**Small warehouse delivery robot**

**Who and why**
- A rental firm wants a small driverless carrier that takes one carton at a time between racks and packing benches. Hirers bump it, overload it and return it dirty. The firm repairs it in its own depot.

**The job**
- Carries one carton, a 400 mm cube of up to 20 kg, on an open deck no higher than 380 mm.
- At least 0.9 m/s loaded; 5% ramps; floor sills of 10 mm.
- Turns on the spot in a 1 m aisle.
- Runs four hours at a mean draw of 75 W, at 25.6 V. The fleet's chargers give 29.2 V and 5 A.
- Follows the sites' floor lines and radio tags; takes orders by wireless; shows a green light in front.

**Limits**
- 800 mm wide and 750 mm long at most.
- Empty mass 30 kg, for lifting into a van by two people.
- Indoors, 5 to 35 °C, dust and drips.

**Safety**
- Aisles are closed to people while it drives, so detecting people isn't asked for.
- Emergency stop to ISO 13850, reachable from behind and from both sides. Halts within 0.5 m from full speed, and restarts only on purpose.
- Stays put on a ramp without power, yet one person can push it when the battery is flat.

**Upkeep**
- A wheel changed in ten minutes with hand tools.
- Worn drive parts replaced without taking the frame apart.

**Volume and cost**
- 200 a year.
- Build cost up to 4,500 dollars; tooling up to 30,000 dollars in all.

**The maker**
- A builder of industrial vehicles with its own machining, sheet metal, welding and wiring. Suppliers nearby offer castings, forgings, extrusions, gears, rubber, plastics by all the usual routes, printing, circuit boards and finishing.

# The design

**What the floor asks of the drive**

I take the robot at 34 kg, which is over the limit, and the load at 20 kg, so 54 kg or 530 N; the finished design comes to about 34.7 kg, which is 1% more with the load. On a 5% ramp, accelerating at 1 m/s² and allowing another 5% for rolling, it needs 54 × (1 + 0.49 + 0.49) = 107 N. That is 6.4 N m a side on a 240 mm wheel.

The 1 m aisle rules out car-type steering. Two driven wheels with castors would turn easily, but small castors jam on 10 mm sills. I choose four fixed wheels steered by driving the sides at different speeds. The price is scrubbing. With axles 304 mm apart, a track of about 491 mm and a friction of 1.0, the tyres, which also have to push, resist sideways with 0.85 × 530 N at 152 mm. That asks 140 N of each side, or 17 N m. So the turn sizes the motors, not the ramp.

**One motor a side**

Four gearmotors would avoid belts, but two more weigh about 5 kg, while both belts with their pulleys and idlers weigh 1.5 kg. They would also need two more drivers and brakes. With the cost limit that settles it: one gearmotor a side, coupled to the rear axle and belted to the front one.

A 200 W motor at 3,000 rpm gives 0.64 N m; through 36:1 at 80% that is 18 N m at 83 rpm. The turn's 17 N m is too close to that on a guessed friction; the peak of 26 briefly covers a higher one, but the motor's heating in repeated turns must be worked out. The speed is 1.05 m/s. The coupling's spider is rated for 21 N m, and takes 42 against the drive's peak of 26.

Motor, brake and encoder reach 207 mm from the gearbox's axis, and half the space between the side plates is only 150 mm. So the motors lie lengthwise, with right-angle gearboxes.

The tyres are 216 mm in front and 240 mm behind. The pulleys have 27 and 30 teeth, the same ratio, so both treads run at one speed. A 90 mm idler presses on the belt's back, set by a jack screw in the side plate's top edge. For a new belt, with the idler slackened and the body and that rear wheel off, three screws release the motor, which slides 19 mm inward. The belt passes between the coupling's hubs, and the frame stays whole.

**A frame under soft covers**

A load-bearing plastic body would have fewer pieces, but every crack from a rack post would then be a structural repair. I let the covers carry none of the load. The load goes from the deck through four posts and two cross members into 8 mm side plates, then into the axles. The plates are 6061, laser cut; the holes in their faces are then bored, drilled and tapped in one set-up, because axle and motor must line up. The motor stands on three pillars whose spigots fit reamed holes. The floor is bent 5052 sheet with six tabs for the plates, and the cross members are sawn T-slot profile. Windows in the plates and pockets under the deck save mass.

**Wheels that hide their bearings**

There is no suspension, so on a bad floor two wheels can carry everything: 265 N each. Bearings that ended at the side plate would leave the wheel's middle hanging some 85 mm outside them. I run a flanged housing into the hollow wheel, with two 6004 bearings 60 mm apart. The rear tyre's middle is then 24 mm outside the outer one.

With a sideways push as large as the wheel load, that bearing's journal bends under 265 N × (24 + 120) mm = 38 N m. On 20 mm that is 49 MPa. The sharp shoulder beside it can raise this to about 120 MPa in fatigue, where C45 steel endures some 220, so shocks have a factor of nearly two.

Each wheel is a spun aluminium drum with rubber moulded on, bolted to a turned hub disc with four M8 screws. The worst tilt, 48 N m, pulls one of them with 48 / 0.134 = 360 N, and eight would weigh 0.2 kg more on the robot. One M8 screw and a cap clamp the disc to a 38 mm flange on the axle. At 12 kN the joint holds 70 N m of tilt; with the sideways push reversed, the worst case here, the wheel asks 265 N × (63 + 120) mm = 48 N m. Wheel removal is therefore one screw.

**Covers for 200 a year**

Injection moulds for body, lid and panels would use up the tooling budget. The body is rotomoulded in HDPE and routed open. Lid, riser, belly pan, side panels and rear hatch are vacuum formed in ABS, which needs cheap one-sided tools, drafted walls and round shoulders. Only the front bezel is injection moulded: it carries the grille, a light box and twelve insert bosses in one piece. The rear corner guards wrap round the body, so I print them in nylon. The belly pan must be plastic, because the tag reader reads through it.

The rear switches sit in a well 22 mm deep and end about 10 mm inside the guards, or nearly 2 mm with the release handle pulled, so a wall meets the guards first.

**Stopping, and being pushed**

Each motor has a spring-applied brake of 0.2 N m. Through the gears that is 0.2 × 36 / 0.8 = 9 N m a side, or 150 N in all: 0.28 g. From 1.05 m/s it stops in 0.20 m on the level and 0.24 m down a 5% ramp, plus about 0.1 m while the relays drop.

Brakes half as strong again could tip it. I estimate tipping at 0.49 g, or 0.39 g with the load 50 mm forward and 65 mm higher. For the same reason the controller caps each side at 9 N m on a straight run.

The stop button stands upright on a post behind the carton, its top 0.61 m above the floor. On the lid it would be at 0.33 m, and ISO 13850 advises at least 0.6 m. The post is a yellow aluminium tube, welded to a foot and screwed onto a tongue of the deck, whose rear end has no pockets. About 260 N sideways on the button would tip the loaded robot; that twists the tongue with 71 N m, or 78 MPa, where 6061 takes some 160 MPa in shear. The post is no handle: with the brakes on, about 85 N forward at the button would tip the empty robot.
 A safety relay opens two contactors in series and closes only on the reset button. A latching handle in the hatch pulls both brakes off by wire, without power. It also opens the stop circuit, so a robot being pushed can't drive.

**Battery, boards and wires**

A 25.6 V, 15 Ah lithium iron phosphate pack holds 384 Wh. It sits low at the front and balances the motors. Its fuse is on the plus terminal, so no lead from there is unprotected. Power leads run along the floor and over the motors; signals start from a rubber-mounted tray above. No electric cable crosses a moving joint. Twelve kinds of socket let a plug fit only its own pinout, which suits depot repairs.

About 50 W stay inside. Through 0.87 m² of skin at 4 W/m²K that is a rise of 14 K, so I leave out a fan and its dust.

**Building it and opening it**

Bearings and axles go into their housings, and housings, belts and motors onto the side plates. The plates join the floor, which already carries the battery; then come cross members, tray and belly pan. The finished body drops over the chassis, because its axle notches are open downward, and eight screws hold it from below. Lid, riser and the deck with the stop's post follow, then the wheels. The stop's cable is plugged in before the lid closes, and its spare 0.3 m slides back under the lid as the deck comes down. Four deck screws, reached through holes in the mat, open the top again.

**Against the brief**

- Carton and 20 kg: to be tested; only wheels and axles are worked out above, so deck, posts and cross members must follow, with an overload too. The deck is 218 mm wide under a 400 mm carton, so a soft carton can sag at its sides and would need a wider deck.
- Deck height: met, 336 mm.
- Speed: met, 1.05 m/s. Ramp: met, 6.4 N m against the 9 N m cap.
- Sills: to be tested. Lifting the front axle over 10 mm takes about 122 N, or 7.3 N m a side; the belly clears 30 mm.
- Turning in 1 m: about 0.82 m round the middle between the axles. The load shifts that centre, so to be tested.
- Four hours at 75 W: met when new, 5.1 hours by capacity; a pack aged to 80% gives 4.1, and less at 5 °C, so its data must show when to replace it. Supply and charging: met, 25.6 V with a 29.2 V, 5 A socket.
- Lines, tags, wireless, light: fitted; to be tested on site.
- Width: met, 695 mm over the hub screws. The hubs stand 41 mm outside the tyres and will touch racks first; blows there, and on the bezel in front, have still to be worked out. Length: met, 645 mm.
- Mass: missed, about 34.7 kg by estimate. The wheels with their axles, about 10 kg, are the largest share. Before release at least 4.7 kg must come off, first from the wheels, and the brakes and the controller's cap must come down in step: on 50 kg, brakes a fifth too strong would give 0.37 g, too near the 0.39 g at which it can tip. Strength, tyre wear and tipping have to be worked out again. The model doesn't yet have these savings, nor the weaker brakes and lower cap.
- Dust, drips and 35 °C: to be tested; seals are fitted, and the inside would reach about 50 °C, which the ratings of battery and electronics must allow.
- Emergency stop and restart: to be tested to ISO 13850. The button's top is 0.61 m above the floor, where the standard advises at least 0.6 m. It can be reached from behind and, 0.35 m in, from both sides. Its post hinders loading from behind; the firm must say whether the other sides will do. Stopping distance: met by calculation, about 0.34 m down the ramp, or 0.42 m if the brakes are a fifth too weak.
- Holding on the ramp: met; 150 N of braking against 26 N. Pushing by one person: to be tested.
- Wheel change: to be timed; one screw. Worn drive parts: met for the belt, frame whole; taking out a gearmotor or a rear axle under the cross member is to be tested.
- Build and tooling cost: not costed; prices for the pieces and every mould are needed before release. Two motors and formed covers keep both costs down.

Its obstacle sensors aren't safety-rated, so it must never leave the closed aisles. Scrubbing will wear the tyres, since four driven wheels have no steering gear; how long the 6 mm tread lasts must be measured, and the firm asked if that is enough.

design.py (build123d, millimetres) builds the pieces and their assembly, and ends with product, the parts list, where each made piece names the folder of its shop programs. Its other words: bodies: what moves as one, the first standing still; joins: how the copies of a body hold; joints: a tree, each at 0 in the pose drawn; holds_by: the pair that keeps a setting, or hand, or load; stops: copies that meet at the end of a range; couples: gears, screws, belts and cables; rolls: how it runs on the floor; cables: drawn only; order: each copy with the way it comes from, and how far; show: about six seconds of the product at work; along: threaded on before the wire is fixed; carries: the load of its use; yearly: how many are made in a year; spec: the ratings, loads, sizes and flows of such a product; drives: what moves each axis; tools: tool points with their payload; tolerances: datums, sizes and fits that matter, by piece. Part 1 of 3:

FILE: design.py
"""Skid-steered warehouse carrier. The front, with the green light, faces -y; its left side is +x.

Each side has one gearmotor, coupled to the rear axle and belted to the front one. The load goes
from the deck through posts, cross members and side plates into the axles; the covers carry nothing.
"""
import math
from dataclasses import dataclass

from build123d import *


# ---------------------------------------------------------------- skin
carton_size, carton_edge, carton_wall = 400, 8, 4
body_w, body_l, body_r = 344, 620, 30
shell_z0, shell_z1, shell_wall = 72, 270, 3
shell_foot_r, shell_neck_r = 14, 6
shell_bottom_opening, shell_top_opening = (320, 556, 6), (316, 592, 16)
axle_notch, filler_t, filler_drop = 90, 8, (17, 46)
lid_z0, lid_z1, lid_shoulder, lid_wall = 271, 302, 27, 2.5
lid_tape_w, lid_tape_h, lid_tape_squeeze, lid_tape_inset = 10, 8, 2.5, 3.5
lid_frame_w, lid_frame_t, lid_frame_inset = 12, 2, 2.75
riser_w, riser_l, riser_r, riser_z1, riser_shoulder, riser_wall = 284, 510, 26, 328, 22, 2
root_r = 0.8  # inside the mouldings
form_draft, deep_draft, mould_draft = 1.5, 3, 1  # the covers leave their tools
deck_w, deck_l, deck_r, deck_t, mat_t = 218, 440, 6, 6, 2
deck_pocket, deck_pocket_depth, deck_pocket_r = (59, 66), 3.8, 9
pan_z0, pan_wall, pan_belly_r, pan_flange = 45, 2, 17, (308, 544, 12)
skid_w, skid_l, skid_r, skid_z0, skid_edge = 222, 370, 8, 30, 4
panel_z0, panel_z1, panel_out, panel_wall, panel_edge = 110, 245, 184, 2, 3.5
panel_nose, panel_nose_out, panel_nose_in, panel_bend, panel_tail = -305, 178, 165, -265, 46
panel_pad, panel_pad_z, panel_pad_proud, panel_notch = (90, 60, 6), 145, 3, 54
guard_y0, guard_y1, guard_in, guard_r, guard_wall, guard_edge = 296, 322, 126, 22, 2.5, 2
bezel_w, bezel_h, bezel_r, bezel_t, bezel_wall, bezel_edge, bezel_z = 262, 150, 6, 8, 3, 3, 176
window_w, window_h, window_r, window_t, window_edge, window_z = 212, 47, 4, 6, 1.5, 211.5
window_rebate, window_lap, window_play = 2, 4, 0.8
grille_w, grille_h, grille_proud, grille_edge, grille_z = 174, 67, 5, 1.5, 142.5
cell_w, cell_h, cell_pitch, cell_count, cell_z, cell_bevel = 22, 13, (27.3, 18), (6, 3), 139, 0.8
pane_w, pane_h, pane_t = 166, 52, 2
front_opening, light_box_depth, sensor_depth = (234, 138, 6), 12, 14
hatch_w, hatch_h, hatch_t, hatch_opening = 228, 146, 2.4, (188, 106, 6)
well, well_depth, well_edge = (186, 104, 10), 22, 5
stop_y, stop_seat_d, stop_seat_z, stop_seat_edge, stop_seat_draft = 278, 41, 302.5, 4, 10
stop_seal_t, stop_seal_squeeze = 1.5, 0.2
stop_post_d, stop_post_wall, stop_post_h, stop_head_t, stop_foot, stop_foot_t = 45, 2, 250, 3, (80, 48, 6), 10
foam_t, gasket_t = 3, 2  # free, and as fitted

# ---------------------------------------------------------------- wheels, measured outward from the middle
tyre_out, tyre_lip, tyre_shoulder, tyre_heel = 306, 5, 8, 5
disc_face, disc_t, disc_skirt, disc_top, disc_edge = 326, 4, 3.5, 340, 1.5
cap_d, cap_t, cap_recess, cap_recess_depth, cap_edge = 40, 6, 24, 3, 3
cap_pilot, hub_d, hub_root, disc_relief_d, disc_relief = 5, 38, 2, 80, 6
wheel_bolts, bolt_phase = 4, 12
drum_wall, drum_r, drum_neck_r, drum_hole, drum_play, cover_t, cover_hole = 2, 6, 3, 100, 0.7, 2, 56


@dataclass(frozen=True)
class Wheel:
    y: float
    d: float
    tyre_in: float
    tread: float
    disc_d: float
    cone_d: float
    bolt_circle: float
    teeth: int
    axle_in: float

    @property
    def z(self):
        return self.d / 2

    @property
    def drum_d(self):
        return self.d - 2 * self.tread

    @property
    def spigot_d(self):
        return self.disc_d - 2 * disc_skirt

    @property
    def pulley_r(self):
        return self.teeth * belt_pitch / (2 * math.pi) - belt_cord

    @property
    def bolts(self):
        return circle_of(self.bolt_circle, wheel_bolts, bolt_phase)


# The pulleys' teeth stand as the tyres' diameters do, so both treads run at one speed.
front = Wheel(y=-132, d=216, tyre_in=190, tread=6, disc_d=174, cone_d=112, bolt_circle=134, teeth=27, axle_in=120.5)
rear = Wheel(y=172, d=240, tyre_in=180, tread=6, disc_d=192, cone_d=124, bolt_circle=148, teeth=30, axle_in=103.5)

# ---------------------------------------------------------------- chassis
floor_z, floor_t, floor_w, floor_l, floor_r = 70, 2.5, 284, 600, 10
tab_top, tab_screw_z, tab_screw_inset = 102, 92, 11
tabs = [(-265, -185), (-50, 60), (228, 270)]
belt_notch_x, belt_notch_l = 117, 66
floor_windows = [((90, 120), 55, 180), ((110, 66), 0, 5), ((70, 70), 45, -192)]  # size, aside, along
plate_in, plate_t = 150, 8
plate_outline = [(-272, 68, 4), (274, 68, 4), (274, 104, 10), (228, 168, 20), (132, 222, 12), (-132, 222, 12), (-178, 140, 20), (-272, 104, 10)]
plate_windows = [[(-84, 110, 8), (-16, 110, 8), (-16, 156, 8), (-54, 156, 8), (-54, 206, 8), (-88, 206, 8), (-124, 166, 8), (-84, 146, 8)],
                 [(56, 110, 8), (100, 110, 8), (100, 140, 8), (156, 178, 6), (92, 186, 8), (92, 156, 8), (56, 156, 8)]]
plate_top, idler_slot, idler_slot_z = 222, (46, 96, 8), 158
member_size, member_y, member_z = 30, 110, 205  # T-slot profile 30 x 30, slot 8
member_slot, member_lip, member_room, member_core, member_web, member_void = 8.2, 2.2, 16.5, 12, 2.2, 4.2
member_corner, dowel_d, dowel_l, dowel_hole, dowel_depth = 11.6, 5, 16, 4.98, 10  # ISO 2338, tight in the side plate
post_x, post_d, post_neck, post_hole = 80, 20, 12, 13
tray_w, tray_l, tray_t, tray_lip, tray_slot, tray_slot_x = 270, 256, 1.5, 10, (16, 94), 92
tray_window = (110, 84, 8)
mount_x, mount_d, mount_h = 115, 15, 15
battery_w, battery_l, battery_h, battery_y = 200, 120, 115, -192
cradle_t, cradle_lip, cradle_lip_w, cradle_window, battery_pad = 1.5, 25, 160, (160, 70, 8), (90, 20)
strap_w, strap_y, strap_foot = 50, -200, 121

# ---------------------------------------------------------------- drive
bearing_d, bearing_od, bearing_w, bearing_span = 20, 42, 12, 60  # 6004-2RS
housing_l, housing_d, housing_spigot, housing_flange, housing_flange_t, housing_circle = 88, 50, 55, 84, 7, 70
housing_shoulder, housing_shoulder_d, spigot_play = 3, 37, 0.04
circlip_d, circlip_t, circlip_groove = 44.5, 1.75, 1.85  # DIN 472, bore 42
seal_d, seal_w, seal_inset = 25, 7, 1  # DIN 3760, 25 x 42 x 7
collar_l, axle_neck, neck_taper, axle_relief, axle_flange_t, axle_out = 14, 22, 4, 19.6, 5, 334.5
sleeve_collar, sleeve_collar_w = 37, 3
stack_band = 0.05  # plus or minus, on the sleeves' length and on the housing's shoulder and groove
journal_d, journal_band = 20.01, [-0.008, 0.005]  # 20 k6
pulley_seat, wheel_seat, seat_play, lead_in = 16, 18, 0.03, 0.5
keyways = {5: (3, 2.3), 6: (3.5, 2.8)}  # DIN 6885: width, then depth in the shaft and in the hub
wheel_key, front_key, rear_key = (6, 25, 320.5, "A"), (5, 25, 136, "A"), (5, 45, 126.5, "B")  # width, length, middle, form
motor_key = (5, 16, "B")
end_washer_d, end_washer_t, end_gap = 18.5, 5, 0.5
belt_pitch, belt_w, belt_back, belt_tooth, belt_cord = 8, 20, 2.6, 3.4, 0.686  # HTD 8M
pulley_in, pulley_w, pulley_hub = 120, 26, 26
idler_y, idler_z, idler_d, idler_w = 20, 174.4, 90, 24  # takes up a belt of 840, and is larger than either pulley
bracket_t, bracket_w, bracket_waist, bracket_screw_y, bracket_travel = 4, 134, 22, 58, 14
bracket_washer_t, idler_thread, idler_nut_af, jack_l = 1.6, 12.5, 16, 50
coupling_d, coupling_hub, coupling_jaw, coupling_gap, coupling_eye = 40, 17, 14, 2, 23
# The gearboxes stand 20 apart. With its three outer screws out, a motor slides 19 inward, its jaws part by 7,
# and the belt passes between the hubs and behind the pillars.
gearbox_face, gearbox_size, gearbox_depth, gearbox_pilot, gearbox_circle, gearbox_shaft = 67, 60, 57, 50, 70, 16
motor_plate_t, pillar_d, pillar_spigot, pillar_play, pillar_sunk = 6, 14, 9, 0.02, 4
pillar_spots = [(55, 0), (-45, 35), (-45, -35)]  # forward of the rear axle, and beside that line
motor_stages = [(55, 75), (57, 165), (48, 191), (45, 207)]  # planetary, motor, brake, encoder: diameter, end
phase_y, brake_y, encoder_y, gland_proud = 70, 0, -27, 4
lever_y, lever_arm, lever_fork, lever_pin, release_stroke, release_stem = -11, 46, 56, 4, 8, 5

# ---------------------------------------------------------------- electrics
driver_x, driver_y, driver_size, driver_ears, driver_bus_y, driver_encoder_y = 92, 33, (44, 104, 24), 57, 5, -7
fuse_reach, fuse_size, terminal_h, terminal_thread = 26, (22, 22, 16), 3, 12
block_at, block_size, block_ears, block_studs = (27, -72), (44, 60, 28), 29, (13, 24)
contactors_at, contactor_d, contactor_h, contactor_ears, contactor_studs = [(-35, -75), (-85, -75)], 36, 50, 26, 11
ear_t, socket_h = 3, 4
grommet_at, grommet_hole = (64, -48), 18
tag_y, tag_size, line_y, line_size, line_slot = 80, (80, 60, 22), -121, (120, 18, 30), (112, 10, 3.5)
board_w, board_l, board_r, board_t, board_rise, board_inset = 140, 112, 3, 1.6, 10, 5
socket_inset, socket_pitch, supply_pin_hole = 8, (19, 17), 1.7
# Each family of plugs: pitch, length at one way, width, height when mated, rows
plug_families = {"JST VH": (3.96, 3.9, 8.5, 16.5, 1), "JST XH": (2.5, 4.9, 5.8, 10, 1), "JST PH": (2, 3.9, 4.5, 8, 1), "Micro-Fit": (3, 6.7, 7.4, 17.5, 2)}
# A plug fits only sockets of its own pinout. VH is the supply, XH carries 24 V, PH 5 V or less, and Micro-Fit the stop circuit.
socket_kinds = {
    "Supply socket": ("JST VH", 3, ["supply"]),
    "Light socket": ("JST XH", 2, ["light"]), "Reset socket": ("JST XH", 3, ["reset"]),
    "Socket": ("JST XH", 4, ["computer", "battery", "line sensor", "tag reader"]), "Driver socket": ("JST XH", 5, ["left driver", "right driver"]),
    "Sensor socket": ("JST PH", 4, ["left ranger", "right ranger", "inertial unit"]),
    "Sonar socket": ("JST PH", 5, ["left sonar", "right sonar"]), "Service socket": ("JST PH", 6, ["service"]),
    "Brake socket": ("Micro-Fit", 2, ["left brake", "right brake"]), "Contactor socket": ("Micro-Fit", 4, ["contactor 1", "contactor 2"]),
    "Stop socket": ("Micro-Fit", 6, ["stop", "release"]), "Relay socket": ("Micro-Fit", 10, ["safety relay"]),
}
light_w, light_h, light_socket_x = 228, 44, 22
board_hole, light_hole = 3.2, 3.6  # the light board's are ISO 273 coarse, for the moulded bezel's shrinkage
computer_y, computer_size, imu_at, imu_size = -94, (120, 56, 26), (-112, 72), (32, 32, 12)
relay_y, relay_size, relay_terminals = 118, (114, 99, 22.5), 30
camera_size, ranger_size, sensor_screw, lens_d = (60, 28), (20, 28), 10, 11
sensor_plate, sensor_plate_t, sensor_window = (206, 40, 4), 2, 9
lane_z, upper_lane_z, loop_z = 178, 205, 280
isolator_x, isolator_studs, charge_x, reset_x, button_z, sonar_x, sonar_z = 46, 6, -52, -28, 206, 62, 143
panel_holes = {16: 16.2, 22: 22.5, 30: 30.7}  # IEC 60947-5-1: D16, D22, D30
antenna_at, port_z = (100, -238), 250
terminals_y, terminals_x = -154, {"plus": 26, "minus": -4, "data": -28, "charge": charge_x}

# ---------------------------------------------------------------- screws
PITCH = {3: 0.5, 4: 0.7, 5: 0.8, 6: 1, 8: 1.25, 10: 1.5}
CORE = {3: 2.5, 4: 3.3, 5: 4.2, 6: 5, 8: 6.8, 10: 8.5}
CLEAR = {3: 3.4, 4: 4.5, 5: 5.5, 6: 6.6, 8: 9, 10: 10.5}
CLINCH = {4: (5.4, 7.9, 2), 5: (6.4, 8.7, 2), 8: (10.5, 12.7, 5.5)}  # hole, body, height
COUNTERSINK = 2.24  # ISO 10642
rivet_nut_d, standoff_d, insert_d, insert_l, insert_boss = 6, 4.2, 4, 5, 8


def grid(x, y, at=(0, 0)):
    """The corners of a rectangle, or the ends of a line, about a point."""
    return [(at[0] + u, at[1] + v) for v in sorted({-y, y}) for u in sorted({-x, x}, reverse=True)]


def circle_of(d, count, start=45):
    turns = [math.radians(start + k * 360 / count) for k in range(count)]
    return [(d / 2 * math.cos(a), d / 2 * math.sin(a)) for a in turns]


def moved(spots, u, v):
    return [(x + u, y + v) for x, y in spots]


# ---------------------------------------------------------------- places that follow from the sizes
plate_out = plate_in + plate_t
floor_under = floor_z - floor_t
deck_top = riser_z1 + deck_t + mat_t
lid_tape_z = shell_z1 - lid_tape_squeeze
member_top = member_z + member_size / 2
tray_z = member_top + mount_h
tray_top = tray_z + tray_t
board_z = tray_z + board_rise
battery_z = floor_z + cradle_t
strap_top = battery_z + battery_h + gasket_t + cradle_t
bearing_in = plate_in + housing_shoulder
collar_in = bearing_in + bearing_span + bearing_w
sleeve_l = bearing_span - bearing_w
disc_back = disc_face - disc_t
drum_shoulder = tyre_out - tyre_lip
belt_x = pulley_in + pulley_w / 2
coupling_in = pulley_in - 2 * coupling_hub - coupling_jaw - coupling_gap
pillar_in = gearbox_face + motor_plate_t
pillar_l = plate_in - pillar_in
motor_x = gearbox_face - gearbox_depth / 2
release_z = rear.z + lever_arm
stop_foot_z = riser_z1 + deck_t
stop_head_z = stop_foot_z + stop_post_h
stop_flange_z = stop_head_z + stop_seal_t - stop_seal_squeeze
terminals_z = battery_z + battery_h + terminal_h
ranger_x = cell_pitch[0] * (cell_count[0] - 1) / 2
pane_back = bezel_t + grille_proud - bezel_wall - pane_t

post_spots = grid(post_x, member_y)
mount_spots = grid(mount_x, member_y)
deck_pocket_spots = [(x, y) for x in (-67, 0, 67) for y in (-178, -37, 37)] + grid(0, member_y)  # the rear end stays solid for the stop post
stop_foot_screws = grid(32, 15)
shell_screws = grid(120, 288) + grid(45, 288)
pan_screws = grid(125, 264) + grid(45, 264)
strap_screws = grid(112, 12, (0, strap_y))
unit_screws = (grid(driver_x, driver_ears, (0, driver_y)) + grid(block_ears, 0, block_at)
               + [spot for at in contactors_at for spot in grid(0, contactor_ears, at)])
tag_screws, line_screws = grid(30, 0), grid(50, 0)
belly_screws = moved(tag_screws, 0, tag_y) + moved(line_screws, 0, line_y)
tab_screws = [(y, tab_screw_z) for y0, y1 in tabs for y in (y0 + tab_screw_inset, y1 - tab_screw_inset)]
housing_screws = circle_of(housing_circle, 4)
gearbox_screws = circle_of(gearbox_circle, 4)
pillar_screws = [(rear.y - ahead, rear.z + aside) for ahead, aside in pillar_spots]
member_screws = grid(member_y, 0, (0, member_z))
member_dowels = grid(member_y + member_corner, 0, (0, member_z - member_corner))
bracket_screws = grid(bracket_screw_y, 0, (idler_y, idler_z))
panel_screws = [(y, z) for y in (-255, 25) for z in (130, 225)] + [(-115, 225)]
guard_screws = grid(0, 42.5, (135, (panel_z0 + panel_z1) / 2))
bezel_screws = grid(126, 58, (0, bezel_z))
light_screws = grid(106.5, 14)
sensor_plate_screws = grid(96, 12, (0, cell_z))
sensor_spots = [(x, cell_z) for x in (ranger_x, 0, -ranger_x)]
camera_lenses = grid(cell_pitch[0] / 2, 0)
sensor_screws = [spot for at in sensor_spots for spot in grid(0, sensor_screw, at)]
hatch_screws = grid(105, 45, (0, bezel_z)) + grid(0, 64, (0, bezel_z))
board_screws = grid(board_w / 2 - board_inset, board_l / 2 - board_inset)
computer_screws, imu_screws, relay_screws = grid(50, 20), grid(11, 0), grid(45, 36)
tray_screws = moved(computer_screws, 0, computer_y) + moved(imu_screws, *imu_at) + moved(relay_screws, 0, relay_y)
# The hatch is seen from behind, so its own x runs against the robot's.
release_spot, isolator_spot = (0, release_z), (-isolator_x, lane_z)
small_panel_spots = [(-reset_x, button_z), (-charge_x, lane_z), (-sonar_x, sonar_z), (sonar_x, sonar_z)]
isolator_screws = [(isolator_spot[0] + u, isolator_spot[1] + u) for u in (-16, 16)]

side_socket_x, end_socket_y = board_w / 2 - socket_inset, board_l / 2 - socket_inset
socket_rows = [(["supply", "line sensor", "left brake", "left driver", "tag reader"], 1),
               (["contactor 2", "contactor 1", "right brake", "right driver", "inertial unit"], -1)]
socket_ends = [(["right ranger", "battery", "computer", "service", "light", "left ranger"], -1),
               (["right sonar", "reset", "release", "safety relay", "stop", "left sonar"], 1)]
sockets = {name: (side * side_socket_x, (k - 2) * socket_pitch[1], 90) for names, side in socket_rows for k, name in enumerate(names)}
sockets |= {name: ((k - 2.5) * socket_pitch[0], end * end_socket_y, 0) for names, end in socket_ends for k, name in enumerate(names)}
kind_of = {name: kind for kind, (_, _, names) in socket_kinds.items() for name in names}

FRONT = Plane.XZ
REAR = Plane(origin=(0, 0, 0), x_dir=(-1, 0, 0), z_dir=(0, 1, 0))
LEFT = Plane.YZ
CUT = Mode.SUBTRACT


# ---------------------------------------------------------------- features
def outline(corners, on=Plane.XY):
    """A closed sketch through (u, v) or (u, v, corner radius)."""
    with BuildSketch() as sketch:
        Polygon(*[corner[:2] for corner in corners], align=None)
        for u, v, radius in (corner for corner in corners if len(corner) == 3):
            fillet(sketch.vertices().sort_by_distance((u, v, 0))[0], radius)
    return on * sketch.sketch


def turn(profile, mode=Mode.ADD):
    """Revolves a half section, given as (radius, z), about Z."""
    revolve(outline(profile, Plane.XZ), Axis.Z, mode=mode)


def pad(w, l, r, z0, z1, at=((0, 0),), on=Plane.XY, mode=Mode.ADD):
    """Rectangles with corner radius r, extruded from z0 to z1 above the plane."""
    with BuildSketch(on.offset(z0)) as sketch:
        with Locations(*at):
            RectangleRounded(w, l, r) if r else Rectangle(w, l)
    extrude(sketch.sketch, z1 - z0, dir=on.z_dir, mode=mode)


def pocket(w, l, r, z0, z1, at=((0, 0),), on=Plane.XY):
    pad(w, l, r, z0, z1, at, on, CUT)


def drafted(w, l, r, z0, z1, at=((0, 0),), on=Plane.XY, mode=Mode.ADD):
    """A pad, or with r half as wide as it a post, that narrows from z0 to z1 by the mould's draft."""
    with BuildSketch(on.offset(z0)) as sketch:
        with Locations(*at):
            Circle(r) if w == l == 2 * r else RectangleRounded(w, l, r)
    extrude([face if z1 > z0 else -face for face in sketch.sketch.faces()], abs(z1 - z0), taper=mould_draft, mode=mode)


def insert_bosses(root, mouth, at, on=Plane.XY):
    """Each has a seat for a heat-set insert, and is cored on down to the wall."""
    seat = mouth + insert_l + 0.8
    drafted(insert_boss, insert_boss, insert_boss / 2, root, mouth, at, on)
    bore(insert_d, mouth, seat, at, on)
    if root > seat:
        drafted(insert_d, insert_d, insert_d / 2, seat, root, at, on, CUT)


def boss(d, z0, z1, at=((0, 0),), on=Plane.XY, mode=Mode.ADD):
    with Locations(*[on.location * Pos(u, v, (z0 + z1) / 2) for u, v in at]):
        Cylinder(d / 2, abs(z1 - z0), mode=mode)


def bore(d, z0, z1, at=((0, 0),), on=Plane.XY):
    boss(d, z0, z1, at, on, CUT)


def tapped(size, mouth, end, at=((0, 0),), on=Plane.XY):
    """Blind threads from mouth to end, drilled three pitches deeper."""
    bore(size, mouth, end, at, on)
    bore(CORE[size], mouth, end + math.copysign(3 * PITCH[size], end - mouth), at, on)


def countersunk(size, face, depth, at, on=Plane.XY):
    with Locations(*[on.location * Pos(u, v, face) for u, v in at]):
        CounterSinkHole(CLEAR[size] / 2, COUNTERSINK * size / 2, depth, 90)


def spigot_holes(face, at):
    """Reamed for a pillar's spigot, and countersunk for its screw."""
    with Locations(*[Pos(u, v, face) for u, v in at]):
        CounterSinkHole(pillar_spigot / 2, COUNTERSINK * 6 / 2, face, 90)


def arch(w, y, z, x0, x1, mode=CUT):
    """A notch that is open downward, round about the axle at (y, z)."""
    with BuildSketch(LEFT.offset(x0)) as sketch:
        with Locations((y, z)):
            Circle(w / 2)
            Rectangle(w, z, align=(Align.CENTER, Align.MAX))
    extrude(sketch.sketch, x1 - x0, dir=LEFT.z_dir, mode=mode)


def hub_keyway(d, width, z0, z1):
    reach = d / 2 + keyways[width][1]
    pocket(reach, width, 0, z0, z1, [(reach / 2, 0)])


def top_edges(part):
    return part.edges().group_by(Axis.Z)[-1]


def bottom_edges(part):
    return part.edges().group_by(Axis.Z)[0]


def hood(w, l, r, rim, crown, shoulder, inset=0, draft=form_draft):
    """A drafted slab from rim to crown with a round shoulder, less inset all round."""
    way = math.copysign(1, crown - rim)
    with BuildPart() as slab:
        with BuildSketch(Plane.XY.offset(rim) if way > 0 else Plane((0, 0, rim), (1, 0, 0), (0, 0, -1))):
            RectangleRounded(w - 2 * inset, l - 2 * inset, r - inset)
        extrude(amount=abs(crown - rim) - inset, taper=draft)
        fillet(top_edges(slab) if way > 0 else bottom_edges(slab), shoulder - inset)
    return slab.part


# ---------------------------------------------------------------- skin
def shell_body(inset=0):
    with BuildPart() as body:
        pad(body_w - 2 * inset, body_l - 2 * inset, body_r - inset, shell_z0 + inset, shell_z1 - inset)
        fillet(top_edges(body), shell_neck_r - inset)
        fillet(bottom_edges(body), shell_foot_r - inset)
    return body.part


def make_shell():
    """Rotomoulded as a closed box, then routed open. The notches pass over the axle housings."""
    with BuildPart() as shell:
        add(shell_body())
        add(shell_body(shell_wall), mode=CUT)
        pocket(*shell_top_opening, shell_z1 - 2 * shell_wall, shell_z1)
        pocket(*shell_bottom_opening, shell_z0, shell_z0 + 2 * shell_wall)
        for wheel in (front, rear):
            arch(axle_notch, wheel.y, wheel.z, -body_w, body_w)
        inside, outside = body_l / 2 - 2 * shell_wall, body_l / 2
        pocket(*front_opening, inside, outside, [(0, bezel_z)], FRONT)
        pocket(*hatch_opening, inside, outside, [(0, bezel_z)], REAR)
        bore(CLEAR[3], inside, outside, bezel_screws, FRONT)
        bore(CLEAR[3], inside, outside, guard_screws + [(-x, z) for x, z in guard_screws], REAR)
        bore(rivet_nut_d, inside, outside, hatch_screws, REAR)
        bore(CLEAR[3], -body_w, body_w, panel_screws, LEFT)
        bore(rivet_nut_d, shell_z0, shell_z0 + 2 * shell_wall, shell_screws)
    return shell.part


def lid_body(inset=0):
    return hood(body_w, body_l, body_r, lid_z0, lid_z1, lid_shoulder, inset)


def stop_seat(inset=0):
    """A level seat for the grommet of the stop's cable, drawn up from the lid's rear shoulder."""
    root, slope = lid_z1 - lid_shoulder / 2, math.radians(stop_seat_draft)
    radius = lambda z: stop_seat_d / 2 + (stop_seat_z - z) * math.tan(slope) - inset / math.cos(slope)
    top = stop_seat_z - inset
    with BuildPart() as seat:
        turn([(0, root), (radius(root), root), (radius(top), top, stop_seat_edge - inset), (0, top)])
    return Pos(0, stop_y) * seat.part


def make_lid():
    with BuildPart() as lid:
        add([lid_body(), stop_seat()])
        add([lid_body(lid_wall), stop_seat(lid_wall)], mode=CUT)
        bore(post_hole, lid_z0, lid_z1, post_spots)
        bore(grommet_hole, stop_seat_z - lid_wall, stop_seat_z, [(0, stop_y)])
    return lid.part


def border(inset, width, t):
    """A flat ring that follows the body's outline."""
    with BuildPart() as band:
        for step, mode in ((inset, Mode.ADD), (inset + width, CUT)):
            pad(body_w - 2 * step, body_l - 2 * step, body_r - step, 0, t, mode=mode)
    return band.part


def make_lid_frame():
    """Bonded under the lid's shoulder, it backs the seal and stiffens the rim."""
    return border(lid_frame_inset, lid_frame_w, lid_frame_t)


def make_lid_seal():
    """Foam tape under the frame; squeezed onto the shell's neck, it holds lid and riser up against the deck."""
    return border(lid_tape_inset, lid_tape_w, lid_tape_h)


def riser_body(inset=0):
    return hood(riser_w, riser_l, riser_r, lid_z1, riser_z1, riser_shoulder, inset)


def make_riser():
    with BuildPart() as riser:
        add(riser_body())
        add(riser_body(riser_wall), mode=CUT)
        bore(post_hole, lid_z1, riser_z1, post_spots)
    return riser.part


def pan_body(inset=0):
    """The belly with its skid, down from the floor's underside."""
    with BuildPart() as body:
        add(hood(riser_w, riser_l, riser_r, floor_under, pan_z0, pan_belly_r, inset, deep_draft))
        add(hood(skid_w, skid_l, skid_r, pan_z0 + 2 * pan_wall, skid_z0, skid_edge, inset, deep_draft))
        belly = body.faces().filter_by(Plane.XY).sort_by(Axis.Z)[1]
        fillet(belly.inner_wires()[0].edges(), pan_wall + inset)
    return body.part


def make_belly_pan():
    """Plastic, so that the tag reader reads through it; the line sensor looks through the slot."""
    with BuildPart() as pan:
        add(pan_body())
        pad(*pan_flange, floor_under - pan_wall, floor_under)
        add(pan_body(pan_wall), mode=CUT)
        bore(CLEAR[4], pan_z0, floor_under, pan_screws)
        pocket(*line_slot, skid_z0, skid_z0 + pan_wall, [(0, line_y)])
    return pan.part


def make_deck():
    """Its tongue carries the stop post, behind the carton."""
    u, v, w, end = deck_w / 2, deck_l / 2, stop_foot[0] / 2, stop_y + stop_foot[1] / 2
    with BuildPart() as deck:
        extrude(outline([(-u, -v, deck_r), (u, -v, deck_r), (u, v, deck_r), (w, v, 8), (w, end, deck_r),
                         (-w, end, deck_r), (-w, v, 8), (-u, v, deck_r)]), deck_t, dir=(0, 0, 1))
        pocket(*deck_pocket, deck_pocket_r, 0, deck_pocket_depth, deck_pocket_spots)
        countersunk(6, deck_t, deck_t, post_spots)
        bore(CLEAR[6], 0, deck_t, moved(stop_foot_screws, 0, stop_y))
        bore(grommet_hole, 0, deck_t, [(0, stop_y)])
    return deck.part


def make_stop_post():
    """A tube welded to a foot and a head. The button's nut goes up inside it, on a box spanner."""
    head = stop_post_h - stop_head_t
    with BuildPart() as post:
        boss(stop_post_d, 0, stop_post_h)
        chamfer(top_edges(post), 1)
        pad(*stop_foot, 0, stop_foot_t)
        bore(stop_post_d - 2 * stop_post_wall, 0, head)
        bore(panel_holes[22], head, stop_post_h)
        bore(6, 0, stop_foot_t, stop_foot_screws)
    return post.part


def make_deck_mat():
    with BuildPart() as mat:
        pad(deck_w, deck_l, deck_r, 0, mat_t)
        bore(15, 0, mat_t, post_spots)
    return mat.part


def panel_body(inset=0):
    """The panel's outside, or with inset its hollow; it is drawn along x."""
    lean, z0, z1 = math.tan(math.radians(deep_draft)) * (panel_out - plate_in), panel_z0 + inset, panel_z1 - inset
    bend, nose, tail = (panel_out, panel_bend), (panel_nose_out, panel_nose), (panel_out, panel_tail)
    with BuildPart() as body:
        with BuildSketch() as plan:
            with BuildLine():
                Polyline(nose, (plate_in, panel_nose - lean), (plate_in, panel_tail + lean), tail, bend)
                TangentArc(bend, nose, tangent=(0, -1))
            make_face()
            for corner in (nose, tail):
                fillet(plan.vertices().sort_by_distance((*corner, 0))[0], panel_edge + 1)
            if inset:
                offset(amount=-inset, kind=Kind.INTERSECTION)
        extrude(amount=shell_z1, dir=(0, 0, 1))
        extrude(outline([(plate_in, z0 - lean), (panel_out + 1, z0), (panel_out + 1, z1), (plate_in, z1 + lean)], FRONT), body_l, both=True, mode=Mode.INTERSECT)
        ends = body.faces().sort_by(Axis.Z)
        fillet((ends[0].edges() + ends[-1].edges()).filter_by_position(Axis.X, plate_in + inset + 1, body_w), panel_edge - inset)
        (w, h, r), back = panel_pad, inset * math.tan(math.pi / 8)
        with BuildSketch(LEFT.offset(panel_out - inset)):
            with Locations((front.y, panel_pad_z)):
                RectangleRounded(w - 2 * back, h - 2 * back, r - back)
        extrude(amount=panel_pad_proud, taper=45)
    return body.part


def make_left_panel():
    """Vacuum formed; its rim is trimmed to the shell."""
    with BuildPart() as panel:
        add(panel_body())
        add(panel_body(panel_wall), mode=CUT)
        split(bisect_by=LEFT.offset(panel_nose_in))
        pocket(body_w, body_l, body_r, shell_z0, shell_z1)
        bore(panel_notch, plate_in, panel_out + panel_pad_proud, [(front.y, front.z)], LEFT)
    return panel.part


def make_right_panel():
    with BuildPart() as panel:
        add(mirror(make_left_panel(), about=Plane.YZ, mode=Mode.PRIVATE))
    return panel.part


def guard_plan(inset=0):
    x0, x1, y0, y1, r = guard_in + inset, panel_out - inset, guard_y0 + inset, guard_y1 - inset, guard_wall + 0.5 - inset
    return outline([(x0, y0, r), (x1, y0, r), (x1, y1, guard_r - inset), (x0, y1, r)])


def make_rear_guard():
    """Wraps a rear corner, and meets a wall before any control does; turned over, it fits the other corner."""
    spots = [(-x, z) for x, z in guard_screws]
    with BuildPart() as guard:
        extrude(Pos(0, 0, panel_z0) * guard_plan(), panel_z1 - panel_z0, dir=(0, 0, 1))
        fillet(top_edges(guard) + bottom_edges(guard), guard_edge)
        extrude(Pos(0, 0, panel_z0 + guard_wall) * guard_plan(guard_wall), panel_z1 - panel_z0 - 2 * guard_wall, dir=(0, 0, 1), mode=CUT)
        boss(insert_boss, body_l / 2, guard_y1 - guard_wall, spots, REAR)
        pocket(body_w, body_l, body_r, panel_z0, panel_z1)
        bore(insert_d, body_l / 2, body_l / 2 + insert_l + 1.5, spots, REAR)
    return guard.part


def make_bezel():
    """Z points forward from the shell's face. Behind it stand the light box and the sensors' posts."""
    middle, window, grille = [(0, bezel_z)], [(0, window_z)], [(0, grille_z)]
    back, seat, opening = bezel_t - bezel_wall, bezel_t - window_rebate, (window_w - 2 * window_lap, window_h - 2 * window_lap)
    with BuildPart() as bezel:
        drafted(bezel_w, bezel_h, bezel_r, 0, bezel_t, middle)
        fillet(top_edges(bezel), bezel_edge)
        drafted(grille_w, grille_h, 4, bezel_t, bezel_t + grille_proud, grille)
        fillet(top_edges(bezel), grille_edge)
        drafted(bezel_w - 2 * bezel_wall, bezel_h - 2 * bezel_wall, bezel_r - bezel_wall, 0, back, middle, mode=CUT)
        fillet(bezel.faces().filter_by(Plane.XY).sort_by(Axis.Z)[1].edges(), root_r)
        drafted(grille_w - 2 * bezel_wall, grille_h - 2 * bezel_wall, 1, back, pane_back + pane_t, grille, mode=CUT)
        pad(window_w + 4, window_h + 4, window_r + 2, seat - 2.5, back, window)
        drafted(opening[0] + 4.5, opening[1] + 4.5, 4, seat - 2.5, -light_box_depth, window)
        drafted(*opening, 2, -light_box_depth, seat, window, mode=CUT)
        pocket(window_w + window_play, window_h + window_play, window_r, seat, bezel_t, window)
        with BuildSketch(Plane.XY.offset(pane_back)):
            with Locations((0, cell_z)), GridLocations(*cell_pitch, *cell_count):
                RectangleRounded(cell_w, cell_h, 1.5)
        extrude(amount=bezel_t, mode=CUT)
        chamfer([edge for cell in bezel.faces().sort_by(Axis.Z)[-1].inner_wires() for edge in cell.edges()], cell_bevel)
        insert_bosses(back, 0, bezel_screws)
        insert_bosses(back, -light_box_depth, moved(light_screws, 0, window_z))
        insert_bosses(back, -sensor_depth, sensor_plate_screws)
    return bezel.part


def make_window():
    """Green opal acrylic, which also spreads the light."""
    with BuildPart() as window:
        pad(window_w, window_h, window_r, 0, window_t)
        chamfer(top_edges(window), window_edge)
    return window.part


def make_sensor_pane():
    """Closes the grille's cells, but for the four that the lenses look through."""
    with BuildPart() as pane:
        pad(pane_w, pane_h, 2, 0, pane_t)
        bore(lens_d + 1.5, 0, pane_t, camera_lenses + grid(ranger_x, 0))
    return pane.part


def make_sensor_plate():
    with BuildPart() as plate:
        pad(*sensor_plate, 0, sensor_plate_t, [(0, cell_z)])
        bore(CLEAR[3], 0, sensor_plate_t, sensor_plate_screws + sensor_screws)
        bore(sensor_window, 0, sensor_plate_t, sensor_spots)
    return plate.part


def well_body(inset=0):
    """The hatch's well, sunk from the flange's outer face."""
    return Pos(0, bezel_z) * hood(*well, hatch_t, -well_depth, well_edge, inset, deep_draft)


def make_rear_hatch():
    """The controls stand in its well, behind the plane of the guards."""
    with BuildPart() as hatch:
        add(well_body())
        pad(hatch_w, hatch_h, bezel_r, 0, hatch_t, [(0, bezel_z)])
        add(well_body(hatch_t), mode=CUT)
        bore(CLEAR[4], 0, hatch_t, hatch_screws)
        for d, spots in ((CLEAR[4], isolator_screws), (panel_holes[22], [release_spot]), (panel_holes[30], [isolator_spot]), (panel_holes[16], small_panel_spots)):
            bore(d, -well_depth, hatch_t - well_depth, spots)
    return hatch.part


def make_hatch_gasket():
    with BuildPart() as gasket:
        pad(hatch_w, hatch_h, bezel_r, 0, foam_t, [(0, bezel_z)])
        pocket(*hatch_opening, 0, foam_t, [(0, bezel_z)])
        bore(10.5, 0, foam_t, hatch_screws)
    return gasket.part


def make_shell_gasket():
    with BuildPart() as gasket:
        pad(floor_w - 2 * floor_r, 18, 2, 0, foam_t)
        bore(10.5, 0, foam_t, [(x, 0) for x, y in shell_screws if y > 0])
    return gasket.part


def make_notch_filler():
    """Closes the shell's notch under a housing's flange against dirt and fingers, and leaves the motor's screw free."""
    with BuildPart() as filler:
        pad(axle_notch - 2, filler_drop[1] - filler_drop[0], 2, 0, filler_t, [(0, -sum(filler_drop) / 2)])
        bore(housing_flange + 0.8, 0, filler_t)
        bore(COUNTERSINK * 6 + 2, 0, filler_t, grid(abs(pillar_spots[2][0]), 0, (0, pillar_spots[2][1])))
    return filler.part


# ---------------------------------------------------------------- chassis
def angle_section(u0, u1, v0, v1, t, on):
    """Sheet that runs at v0 from u0 out to u1, and is bent there to reach v1; the inside radius is t."""
    du, dv = math.copysign(t, u1 - u0), math.copysign(t, v1 - v0)
    return outline([(u0, v0), (u1, v0, 2 * t), (u1, v1), (u1 - du, v1), (u1 - du, v0 + dv, t), (u0, v0 + dv)], on)


def floor_plan():
    with BuildSketch() as plan:
        RectangleRounded(floor_w, floor_l, floor_r)
        with Locations(*grid(floor_w / 2, 0, (0, front.y))):
            RectangleRounded(floor_w - 2 * belt_notch_x, belt_notch_l, 6, mode=CUT)
        for size, x, y in floor_windows:
            with Locations(*grid(x, 0, (0, y))):
                RectangleRounded(*size, floor_r, mode=CUT)
        for spots, d in ((shell_screws, CLEAR[4]), (pan_screws + strap_screws + unit_screws, CLINCH[4][0]),
                         (belly_screws, CLEAR[3]), ([grommet_at], grommet_hole)):
            with Locations(*spots):
                Circle(d / 2, mode=CUT)
    return plan.sketch


def make_floor():
    """Six tabs take the side plates; the shell stands on both ends."""
    with BuildPart() as floor:
        extrude(Pos(0, 0, floor_under) * floor_plan(), floor_t)
        for side in (1, -1):
            for y0, y1 in tabs:
                section = angle_section(side * floor_w / 2, side * plate_in, floor_under, tab_top, floor_t, FRONT.offset(-y0))
                extrude(section, y1 - y0, dir=(0, 1, 0))
        fillet(top_edges(floor).filter_by(Axis.X), 3)
        bore(CLINCH[5][0], -plate_in, plate_in, tab_screws, LEFT)
    return floor.part


def side_plate_plan():
    """The laser-cut outline, with its lightening windows and the slot for the idler's nut."""
    with BuildSketch() as plan:
        add(outline(plate_outline))
        for window in plate_windows:
            add(outline(window), mode=CUT)
        with Locations((idler_y, idler_slot_z)):
            RectangleRounded(*idler_slot, mode=CUT)
    return plan.sketch


def make_left_side_plate():
    """Z points outward. Its screws are countersunk, so that the shell passes over it."""
    with BuildPart() as plate:
        extrude(side_plate_plan(), plate_t, dir=(0, 0, 1))
        for wheel in (front, rear):
            with Locations((wheel.y, wheel.z, plate_t)):
                CounterSinkHole(housing_spigot / 2, housing_spigot / 2 + lead_in, plate_t, 90)
            bore(6, 0, plate_t, moved(housing_screws, wheel.y, wheel.z))
        bore(6, 0, plate_t, bracket_screws)
        for size, spots in ((5, tab_screws), (8, member_screws)):
            countersunk(size, plate_t, plate_t, spots)
        spigot_holes(plate_t, pillar_screws)
        bore(dowel_hole, 0, plate_t, member_dowels)
        bore(5, idler_slot_z, plate_top, [(-idler_y, plate_t / 2)], REAR)
    return plate.part


def make_right_side_plate():
    with BuildPart() as plate:
        add(mirror(make_left_side_plate(), about=Plane.YZ, mode=Mode.PRIVATE))
    return plate.part


def member_section():
    half, web = member_size / 2, member_web / math.sqrt(2)
    flank = [(member_slot / 2, half), (member_slot / 2, half - member_lip), (member_room / 2, half - member_lip),
             (member_room / 2, member_room / 2 + web), (member_core / 2 - web, member_core / 2)]
    with BuildSketch() as section:
        RectangleRounded(member_size, member_size, 2)
        with PolarLocations(0, 4):
            Polygon(*flank[::-1], *[(-u, v) for u, v in flank], align=None, mode=CUT)
        with Locations(*grid(member_corner, member_corner)):
            Circle(member_void / 2, mode=CUT)
        Circle(CORE[8] / 2, mode=CUT)
    return section.sketch


member_thread = 20


def make_cross_member():
    """At each end a screw draws it to the side plate, and a dowel keeps its posts upright."""
    half = member_size / 2
    with BuildPart() as member:
        extrude(LEFT * member_section(), plate_in, both=True)
        for end in (plate_in, -plate_in):
            bore(8, end, end - math.copysign(member_thread, end), on=LEFT)
            bore(dowel_d, end, end - math.copysign(dowel_depth, end), [(member_corner, -member_corner)], LEFT)
        bore(CLEAR[6], -half, half, grid(post_x, 0))
        bore(11, -half, -member_core / 2, grid(post_x, 0))
        bore(CLEAR[4], -half, half, grid(mount_x, 0))
    return member.part


def shaft_profile(steps):
    """A half section from (diameter, start, end, chamfer at the start, chamfer at the end) for each step."""
    profile = [(0, steps[0][1])]
    for d, z0, z1, first, last in steps:
        profile += [(d / 2 - first, z0), (d / 2, z0 + first)] if first else [(d / 2, z0)]
        profile += [(d / 2, z1 - last), (d / 2 - last, z1)] if last else [(d / 2, z1)]
    return profile + [(0, steps[-1][2])]


post_shoulder, post_l, post_thread = lid_z1 - lid_wall - member_top, riser_z1 - member_top, 16
post_profile = shaft_profile([(post_d, 0, post_shoulder, lead_in, lead_in), (post_neck, post_shoulder, post_l, 0, 1)])


def make_deck_post():
    """The lid lies on its shoulder and the deck on its end."""
    with BuildPart() as post:
        turn(post_profile)
        tapped(6, 0, post_thread)
        tapped(6, post_l, post_l - post_thread)
    return post.part


def tray_plan(width):
    with BuildSketch() as plan:
        Rectangle(width, tray_l)
        with Locations((0, relay_y)):
            RectangleRounded(*relay_size[:2], 6)
        RectangleRounded(*tray_window, mode=CUT)
        with Locations(*grid(tray_slot_x, 0)):
            SlotOverall(tray_slot[1], tray_slot[0], 90, mode=CUT)
        for spots, d in ((post_spots, post_d + 5), (mount_spots, CLEAR[4]), (board_screws, standoff_d), (tray_screws, CLEAR[3])):
            with Locations(*spots):
                Circle(d / 2, mode=CUT)
    return plan.sketch


def make_electronics_tray():
    flat = tray_w - 4 * tray_t - 2
    with BuildPart() as tray:
        extrude(tray_plan(flat), tray_t)
        for side in (1, -1):
            extrude(angle_section(side * flat / 2, side * tray_w / 2, tray_t, tray_t - tray_lip, tray_t, FRONT), tray_l / 2, both=True)
        fillet(bottom_edges(tray).filter_by(Axis.X), 3)
    return tray.part


cradle_l, cradle_out = battery_l - 6, battery_l / 2 + gasket_t + cradle_t


def cradle_plan():
    with BuildSketch() as plan:
        RectangleRounded(battery_w, cradle_l, 5)
        with Locations((0, strap_y - battery_y)):
            RectangleRounded(2 * strap_foot, strap_w, 3)
        RectangleRounded(*cradle_window, mode=CUT)
        with Locations(*moved(strap_screws, 0, -battery_y)):
            Circle(CLEAR[4] / 2, mode=CUT)
    return plan.sketch


def make_battery_tray():
    with BuildPart() as cradle:
        extrude(cradle_plan(), cradle_t)
        for end in (1, -1):
            extrude(angle_section(end * cradle_l / 2, end * cradle_out, 0, cradle_lip, cradle_t, LEFT), cradle_lip_w / 2, both=True)
        fillet(top_edges(cradle).filter_by(Axis.Y), 3)
    return cradle.part


strap_in, strap_h = battery_w / 2 + gasket_t, strap_top - battery_z


def make_battery_strap():
    t = cradle_t
    inner = [(strap_foot, 0), (strap_in, 0, 2 * t), (strap_in, strap_h - t, t)]
    outer = [(strap_in + t, strap_h, 2 * t), (strap_in + t, t, t), (strap_foot, t)]
    other = lambda corners: [(-corner[0], *corner[1:]) for corner in corners[::-1]]
    with BuildPart() as strap:
        extrude(outline(inner + other(inner) + other(outer) + outer, FRONT), strap_w / 2, both=True)
        ends = strap.edges().filter_by(Axis.Z).group_by(Axis.X)
        fillet(ends[0] + ends[-1], 3)
        bore(CLEAR[4], 0, t, moved(strap_screws, 0, -strap_y))
    return strap.part


def make_battery_pad():
    """Six of these, on the strap and the tray's lips, take up the tolerances of the pack and the bends."""
    with BuildPart() as foam:
        pad(*battery_pad, 3, 0, foam_t)
    return foam.part


# ---------------------------------------------------------------- axles; Z points outward along each
housing_profile = shaft_profile([(housing_spigot - spigot_play, 0, plate_t, lead_in, 0),
                                 (housing_flange, plate_t, plate_t + housing_flange_t, lead_in, lead_in),
                                 (housing_d, plate_t + housing_flange_t, housing_l, 0, 1)])
housing_bore = [(housing_shoulder_d / 2, 0), (housing_shoulder_d / 2, housing_shoulder), (bearing_od / 2, housing_shoulder),
                (bearing_od / 2, housing_l - 1), (bearing_od / 2 + 0.5, housing_l)]
circlip_at = collar_in - plate_in


def make_bearing_housing():
    """Both 6004 bearings and the seal sit in one 42 H7 bore."""
    with BuildPart() as housing:
        turn(housing_profile[1:-1] + housing_bore[::-1])
        bore(circlip_d, circlip_at, circlip_at + circlip_groove)
        bore(CLEAR[6], 0, housing_l, housing_screws)
    return housing.part


inner_sleeve, outer_sleeve = (25, bearing_d + 0.2), (bearing_od - 0.2, 38)


def sleeve_outside(od, collar=None):
    middle = [(sleeve_l + way * sleeve_collar_w) / 2 for way in (-1, 1)]
    steps = [(od, 0, middle[0], 0.3, 0), (collar, *middle, 0.3, 0.3), (od, middle[1], sleeve_l, 0, 0.3)] if collar else [(od, 0, sleeve_l, 0.3, 0.3)]
    return shaft_profile(steps)[1:-1]


def sleeve_inside(hole):
    return [(hole / 2 + lead_in, sleeve_l), (hole / 2, sleeve_l - lead_in), (hole / 2, lead_in), (hole / 2 + lead_in, 0)]


def make_inner_sleeve():
    """Its collar keeps it within 0.6 of the axis until the axle is in; the lead-ins catch 1.1."""
    od, hole = inner_sleeve
    with BuildPart() as sleeve:
        turn(sleeve_outside(od, sleeve_collar) + sleeve_inside(hole))
    return sleeve.part


def make_outer_sleeve():
    od, hole = outer_sleeve
    with BuildPart() as sleeve:
        turn(sleeve_outside(od) + sleeve_inside(hole))
    return sleeve.part


axle_threads = {"in": (6, 18), "out": (8, 20)}


def axle_profile(wheel):
    """Pulley seat, two 20 k6 journals, the collar under the seal, neck, the flange that the hub is clamped to, and wheel seat."""
    seat_end, relief, journal = bearing_in + 0.5, bearing_in + bearing_w + 1, collar_in - bearing_w - 2
    collar_end, flange = collar_in + collar_l, tyre_out - axle_flange_t
    inner = shaft_profile([(pulley_seat - seat_play, wheel.axle_in, seat_end, lead_in, 0), (journal_d, seat_end, relief, lead_in, 0.15),
                           (axle_relief, relief, journal, 0, 0), (journal_d, journal, collar_in, 0.15, 0), (seal_d, collar_in, collar_end, 1, 0)])
    neck = [(axle_neck / 2, collar_end + neck_taper), (axle_neck / 2, flange - neck_taper), (seal_d / 2, flange)]
    outer = shaft_profile([(hub_d, flange, tyre_out, lead_in, lead_in), (wheel_seat - seat_play, tyre_out, axle_out, 0, lead_in)])
    return inner[:-1] + neck + outer[1:]


def axle_keys(wheel):
    """Seat, width, length and middle of each keyway; it runs on past a key with square ends."""
    keys = [(pulley_seat, *(front_key if wheel is front else rear_key)), (wheel_seat, *wheel_key)]
    return [(seat, width, length + width * (form == "B"), middle) for seat, width, length, middle, form in keys]


def axle(wheel):
    with BuildPart() as shaft:
        turn(axle_profile(wheel))
        for d, width, length, middle in axle_keys(wheel):
            with BuildSketch(LEFT.offset(d / 2 - keyways[width][0])):
                with Locations((0, middle)):
                    SlotOverall(length, width, 90)
            extrude(amount=width, mode=CUT)
        tapped(axle_threads["in"][0], wheel.axle_in, wheel.axle_in + axle_threads["in"][1])
        tapped(axle_threads["out"][0], axle_out, axle_out - axle_threads["out"][1])
    return shaft.part


def make_front_axle():
    return axle(front)


def make_rear_axle():
    return axle(rear)


# ---------------------------------------------------------------- wheels
def drum_skin(wheel, inset=0):
    """The drum's outside, or with inset its inside, from the middle hole to the open end."""
    nose, shoulder = (wheel.spigot_d - drum_play) / 2 - inset, drum_shoulder - inset
    return [(drum_hole / 2, disc_back - inset), (nose, disc_back - inset, drum_r - inset), (nose, shoulder, drum_neck_r + inset),
            (wheel.drum_d / 2 - inset, shoulder, drum_r - inset), (wheel.drum_d / 2 - inset, wheel.tyre_in + cover_t)]


def drum(wheel):
    with BuildPart() as cup:
        turn(drum_skin(wheel) + drum_skin(wheel, drum_wall)[::-1])
        bore(CLINCH[8][0], disc_back - drum_wall, disc_back, wheel.bolts)
    return cup.part


def make_front_drum():
    return drum(front)


def make_rear_drum():
    return drum(rear)


def tyre(wheel):
    """A smooth tread, vulcanised onto the drum and round its outer shoulder."""
    seat, lip = wheel.drum_d / 2, wheel.disc_d / 2 + 0.3
    with BuildPart() as rubber:
        turn([(seat, wheel.tyre_in), (wheel.d / 2, wheel.tyre_in, tyre_heel), (wheel.d / 2, tyre_out, tyre_shoulder),
              (lip, tyre_out), (lip, drum_shoulder), (seat, drum_shoulder, drum_r)])
    return rubber.part


def make_front_tyre():
    return tyre(front)


def make_rear_tyre():
    return tyre(rear)


def disc_outside(wheel):
    r = wheel.disc_d / 2
    return [(cap_d / 2, disc_top), (wheel.cone_d / 2, disc_face), (r - disc_edge, disc_face), (r, disc_face - disc_edge), (r, tyre_out)]


def disc_inside(wheel):
    """Skirt, the drum's seat, the relief under the cone, and the hub."""
    r, floor = wheel.spigot_d / 2, disc_back + disc_relief
    return [(r + lead_in, tyre_out), (r, tyre_out + lead_in), (r, disc_back), (disc_relief_d / 2, disc_back),
            (disc_relief_d / 2, floor, hub_root), (hub_d / 2, floor, hub_root), (hub_d / 2, tyre_out)]


disc_bore = [(wheel_seat / 2 + lead_in, tyre_out), (wheel_seat / 2, tyre_out + lead_in), (wheel_seat / 2, disc_top - lead_in), (wheel_seat / 2 + lead_in, disc_top)]


def hub_disc(wheel):
    """Its skirt centres the drum. Clamped to the axle's flange with 12 kN, the hub bears 15 MPa and holds 70 N m of tilt;
    the key alone would carry the drive's peak at 61 MPa."""
    with BuildPart() as disc:
        turn(disc_outside(wheel) + disc_inside(wheel) + disc_bore)
        hub_keyway(wheel_seat, wheel_key[0], tyre_out, disc_top)
        bore(CLEAR[8], disc_back, disc_top, wheel.bolts)
    return disc.part


def make_front_hub_disc():
    return hub_disc(front)


def make_rear_hub_disc():
    return hub_disc(rear)


cap_floor = cap_t - cap_recess_depth
cap_profile = shaft_profile([(wheel_seat - 0.1, -cap_pilot, 0, 0.3, 0)])[1:-1] + [(cap_d / 2, 0), (cap_d / 2, cap_t, cap_edge)]
cap_bore = [(cap_recess / 2, cap_t, cap_edge - 1), (cap_recess / 2, cap_floor), (CLEAR[8] / 2, cap_floor), (CLEAR[8] / 2, -cap_pilot)]


def make_hub_cap():
    """Clamps the hub disc against the axle's flange."""
    with BuildPart() as cap:
        turn(cap_profile + cap_bore)
    return cap.part


def ring(od, hole, t):
    with BuildPart() as washer:
        boss(od, 0, t)
        bore(hole, 0, t)
    return washer.part


def make_end_washer():
    """Draws pulley and coupling hub against the bearing; the axle ends short of it."""
    return ring(end_washer_d, CLEAR[6], end_washer_t)


def make_front_wheel_cover():
    return ring(front.drum_d - 0.4, cover_hole, cover_t)


def make_rear_wheel_cover():
    return ring(rear.drum_d - 0.4, cover_hole, cover_t)


# ---------------------------------------------------------------- motor mounts and belt drive
def motor_plate_plan():
    with BuildSketch() as plan:
        Polygon((66, -10), (66, 10), (31, 34), (-56, 48), (-56, -48), (31, -34), align=None)
        fillet(plan.vertices(), 9)
    return plan.sketch


def make_motor_plate():
    """X points forward, Z inward: the gearbox bears on the countersunk face."""
    with BuildPart() as plate:
        extrude(motor_plate_plan(), motor_plate_t, dir=(0, 0, 1))
        with Locations((0, 0, motor_plate_t)):
            CounterSinkHole(gearbox_pilot / 2, gearbox_pilot / 2 + lead_in, motor_plate_t, 90)
        bore(CLEAR[5], 0, motor_plate_t, gearbox_screws)
        spigot_holes(motor_plate_t, pillar_spots)
    return plate.part


pillar_ends, pillar_thread = (pillar_sunk - motor_plate_t, pillar_l + plate_t - pillar_sunk), 18
pillar_profile = shaft_profile([(pillar_spigot - pillar_play, pillar_ends[0], 0, 0.3, 0), (pillar_d, 0, pillar_l, 0.3, 0.3),
                                (pillar_spigot - pillar_play, pillar_l, pillar_ends[1], 0, 0.3)])


def make_motor_pillar():
    """Its spigots sit in reamed holes of both plates, and so bring the gearbox in line with the axle."""
    with BuildPart() as pillar:
        turn(pillar_profile)
        tapped(6, pillar_ends[0], pillar_ends[0] + pillar_thread)
        tapped(6, pillar_ends[1], pillar_ends[1] - pillar_thread)
    return pillar.part


def make_idler_bracket():
    """The jack screw in the side plate's edge pushes it down and tightens the belt; two screws then clamp it."""
    half, ear = bracket_w / 2, bracket_travel / 2 + 9
    with BuildPart() as bracket:
        pad(bracket_w - 2, bracket_waist, 0, 0, bracket_t)
        pad(2 * (half - bracket_screw_y), 2 * ear, 4, 0, bracket_t, grid(bracket_screw_y, 0))
        bore(CLEAR[10], 0, bracket_t)
        with BuildSketch():
            with Locations(*grid(bracket_screw_y, 0)):
                SlotCenterToCenter(bracket_travel, CLEAR[6], 90)
        extrude(amount=bracket_t, mode=CUT)
    return bracket.part

def belt_runs(depth):
    """Start and end of the three straight runs, at that depth behind the belt's land."""
    wheels = [(Vector(front.y, front.z), front.pulley_r + depth), (Vector(rear.y, rear.z), rear.pulley_r + depth),
              (Vector(idler_y, idler_z), depth - idler_d / 2 - belt_back)]
    runs = []
    for (a, ra), (b, rb) in zip(wheels, wheels[1:] + wheels[:1]):
        heading = math.atan2((b - a).Y, (b - a).X) + math.asin((ra - rb) / (b - a).length)
        out = Vector(math.sin(heading), -math.cos(heading))
        runs.append((a + out * ra, b + out * rb))
    return runs


def belt_loop(depth):
    runs = belt_runs(depth)
    with BuildSketch() as loop:
        with BuildLine():
            for (start, end), (following, _) in zip(runs, runs[1:] + runs[:1]):
                Line(start, end)
                TangentArc(end, following, tangent=end - start)
        make_face()
    return loop.sketch


def make_belt():
    with BuildPart() as belt:
        with BuildSketch():
            add(belt_loop(belt_back))
            add(belt_loop(0), mode=CUT)
            for start, end in belt_runs(belt_back - belt_tooth + 0.1):
                count = int((end - start).length / belt_pitch) - 4
                with Locations(*[(start + end) / 2 + (end - start).normalized() * belt_pitch * (k - (count - 1) / 2) for k in range(count)]):
                    Circle(belt_back - 0.1)
        extrude(amount=belt_w / 2, both=True)
    return belt.part


def pulley(wheel, flanged):
    reach = bearing_in - pulley_in
    with BuildPart() as sheave:
        with BuildSketch():
            Circle(wheel.pulley_r)
            with PolarLocations(wheel.pulley_r - 0.9, wheel.teeth):
                Circle(2.7, mode=CUT)
        extrude(amount=pulley_w)
        if flanged:
            for z in (0, pulley_w - 2):
                boss(2 * wheel.pulley_r + 7, z, z + 2)
        boss(pulley_hub, pulley_w, reach)
        bore(pulley_seat, 0, reach)
        hub_keyway(pulley_seat, front_key[0], 0, reach)
    return sheave.part


def make_front_pulley():
    return pulley(front, flanged=False)


def make_rear_pulley():
    return pulley(rear, flanged=True)


def make_idler_stud():
    """Its shoulder is at z = 0, and its thread points to +z."""
    with BuildPart() as stud:
        turn(shaft_profile([(16, -idler_w - 3, -idler_w - 1.1, 0.5, 0), (12, -idler_w - 1.1, -0.9, 0, 0), (16, -0.9, 0, 0, 0), (10, 0, idler_thread, 0, 0.6)]))
        hex_socket(6, -idler_w - 3, -idler_w + 2)
    return stud.part


def make_idler_roller():
    with BuildPart() as roller:
        boss(idler_d, 0, idler_w)
        chamfer(roller.edges().filter_by(GeomType.CIRCLE), 1)
        for z in (0, idler_w / 2 + 2):
            add(Pos(0, 0, z) * ring(idler_d - 10, 36, idler_w / 2 - 2), mode=CUT)
        bore(12.06, 0, idler_w)
    return roller.part


def claws(count, start, z0, z1):
    """Sectors of 30 degrees between the coupling's eye and its rim."""
    section = outline([(coupling_eye / 2, z0), (coupling_d / 2, z0), (coupling_d / 2, z1), (coupling_eye / 2, z1)], Plane.XZ)
    for k in range(count):
        revolve(Rot(0, 0, start + k * 360 / count) * section, Axis.Z, 30)


def make_motor_hub():
    """Both hubs are steel; their keys bear 70 MPa at the rated torque and 102 at the peak."""
    with BuildPart() as hub:
        boss(coupling_d, 0, coupling_hub)
        claws(3, 0, coupling_hub, coupling_hub + coupling_jaw)
        bore(gearbox_shaft, 0, coupling_hub)
        hub_keyway(gearbox_shaft, 5, 0, coupling_hub)
        bore(5, 0, coupling_d, [(0, coupling_hub / 2)], LEFT)
    return hub.part


def make_axle_hub():
    with BuildPart() as hub:
        boss(coupling_d, 0, coupling_hub)
        claws(3, 60, -coupling_jaw, 0)
        bore(pulley_seat, 0, coupling_hub)
        hub_keyway(pulley_seat, 5, 0, coupling_hub)
    return hub.part


def make_spider():
    thick = coupling_jaw - coupling_gap
    with BuildPart() as spider:
        boss(coupling_eye, 0, thick)
        claws(6, 30, 0, thick)
        bore(19, 0, thick)
    return spider.part


glands = [(rear.y - y, d) for y, d in ((phase_y, 12), (brake_y, 8), (encoder_y, 8))]


def make_gearmotor():
    """Its output face is at z = 0, and the motor points along +x. Three sockets look outward."""
    lengthwise = Plane((0, 0, -gearbox_depth / 2), (0, 1, 0), (1, 0, 0))
    with BuildPart() as case:
        pad(gearbox_size, gearbox_size, 5, -gearbox_depth, 0)
        start = gearbox_size / 2
        for d, end in motor_stages:
            boss(d, start, end, on=lengthwise)
            chamfer(case.edges().group_by(Axis.X)[-1], 1)
            start = end
        for x, d in glands:
            boss(d, -gearbox_depth / 2, gland_proud, [(x, 0)])
        boss(gearbox_pilot - spigot_play, 0, 2)
        bore(20.06, -20, 3)
        bore(26.1, -20, -9.9)
        for way in (1, -1):
            bore(lever_pin + 0.1, -gearbox_depth / 2 + way * 20, -gearbox_depth / 2 + way * 25, [(rear.y - lever_y, 0)])
        bore(5, -12, 0, gearbox_screws)
    return case.part


def make_gearmotor_shaft():
    start, end = coupling_in - gearbox_face, coupling_in + coupling_hub - gearbox_face
    with BuildPart() as shaft:
        turn(shaft_profile([(26, -19.9, -10, 0, 0), (20, -10, start, 0, 0), (gearbox_shaft - seat_play, start, end, 0, lead_in)]))
        add(Pos(gearbox_shaft / 2 - keyways[5][0], 0, (start + end) / 2) * make_key(*motor_key))
    return shaft.part
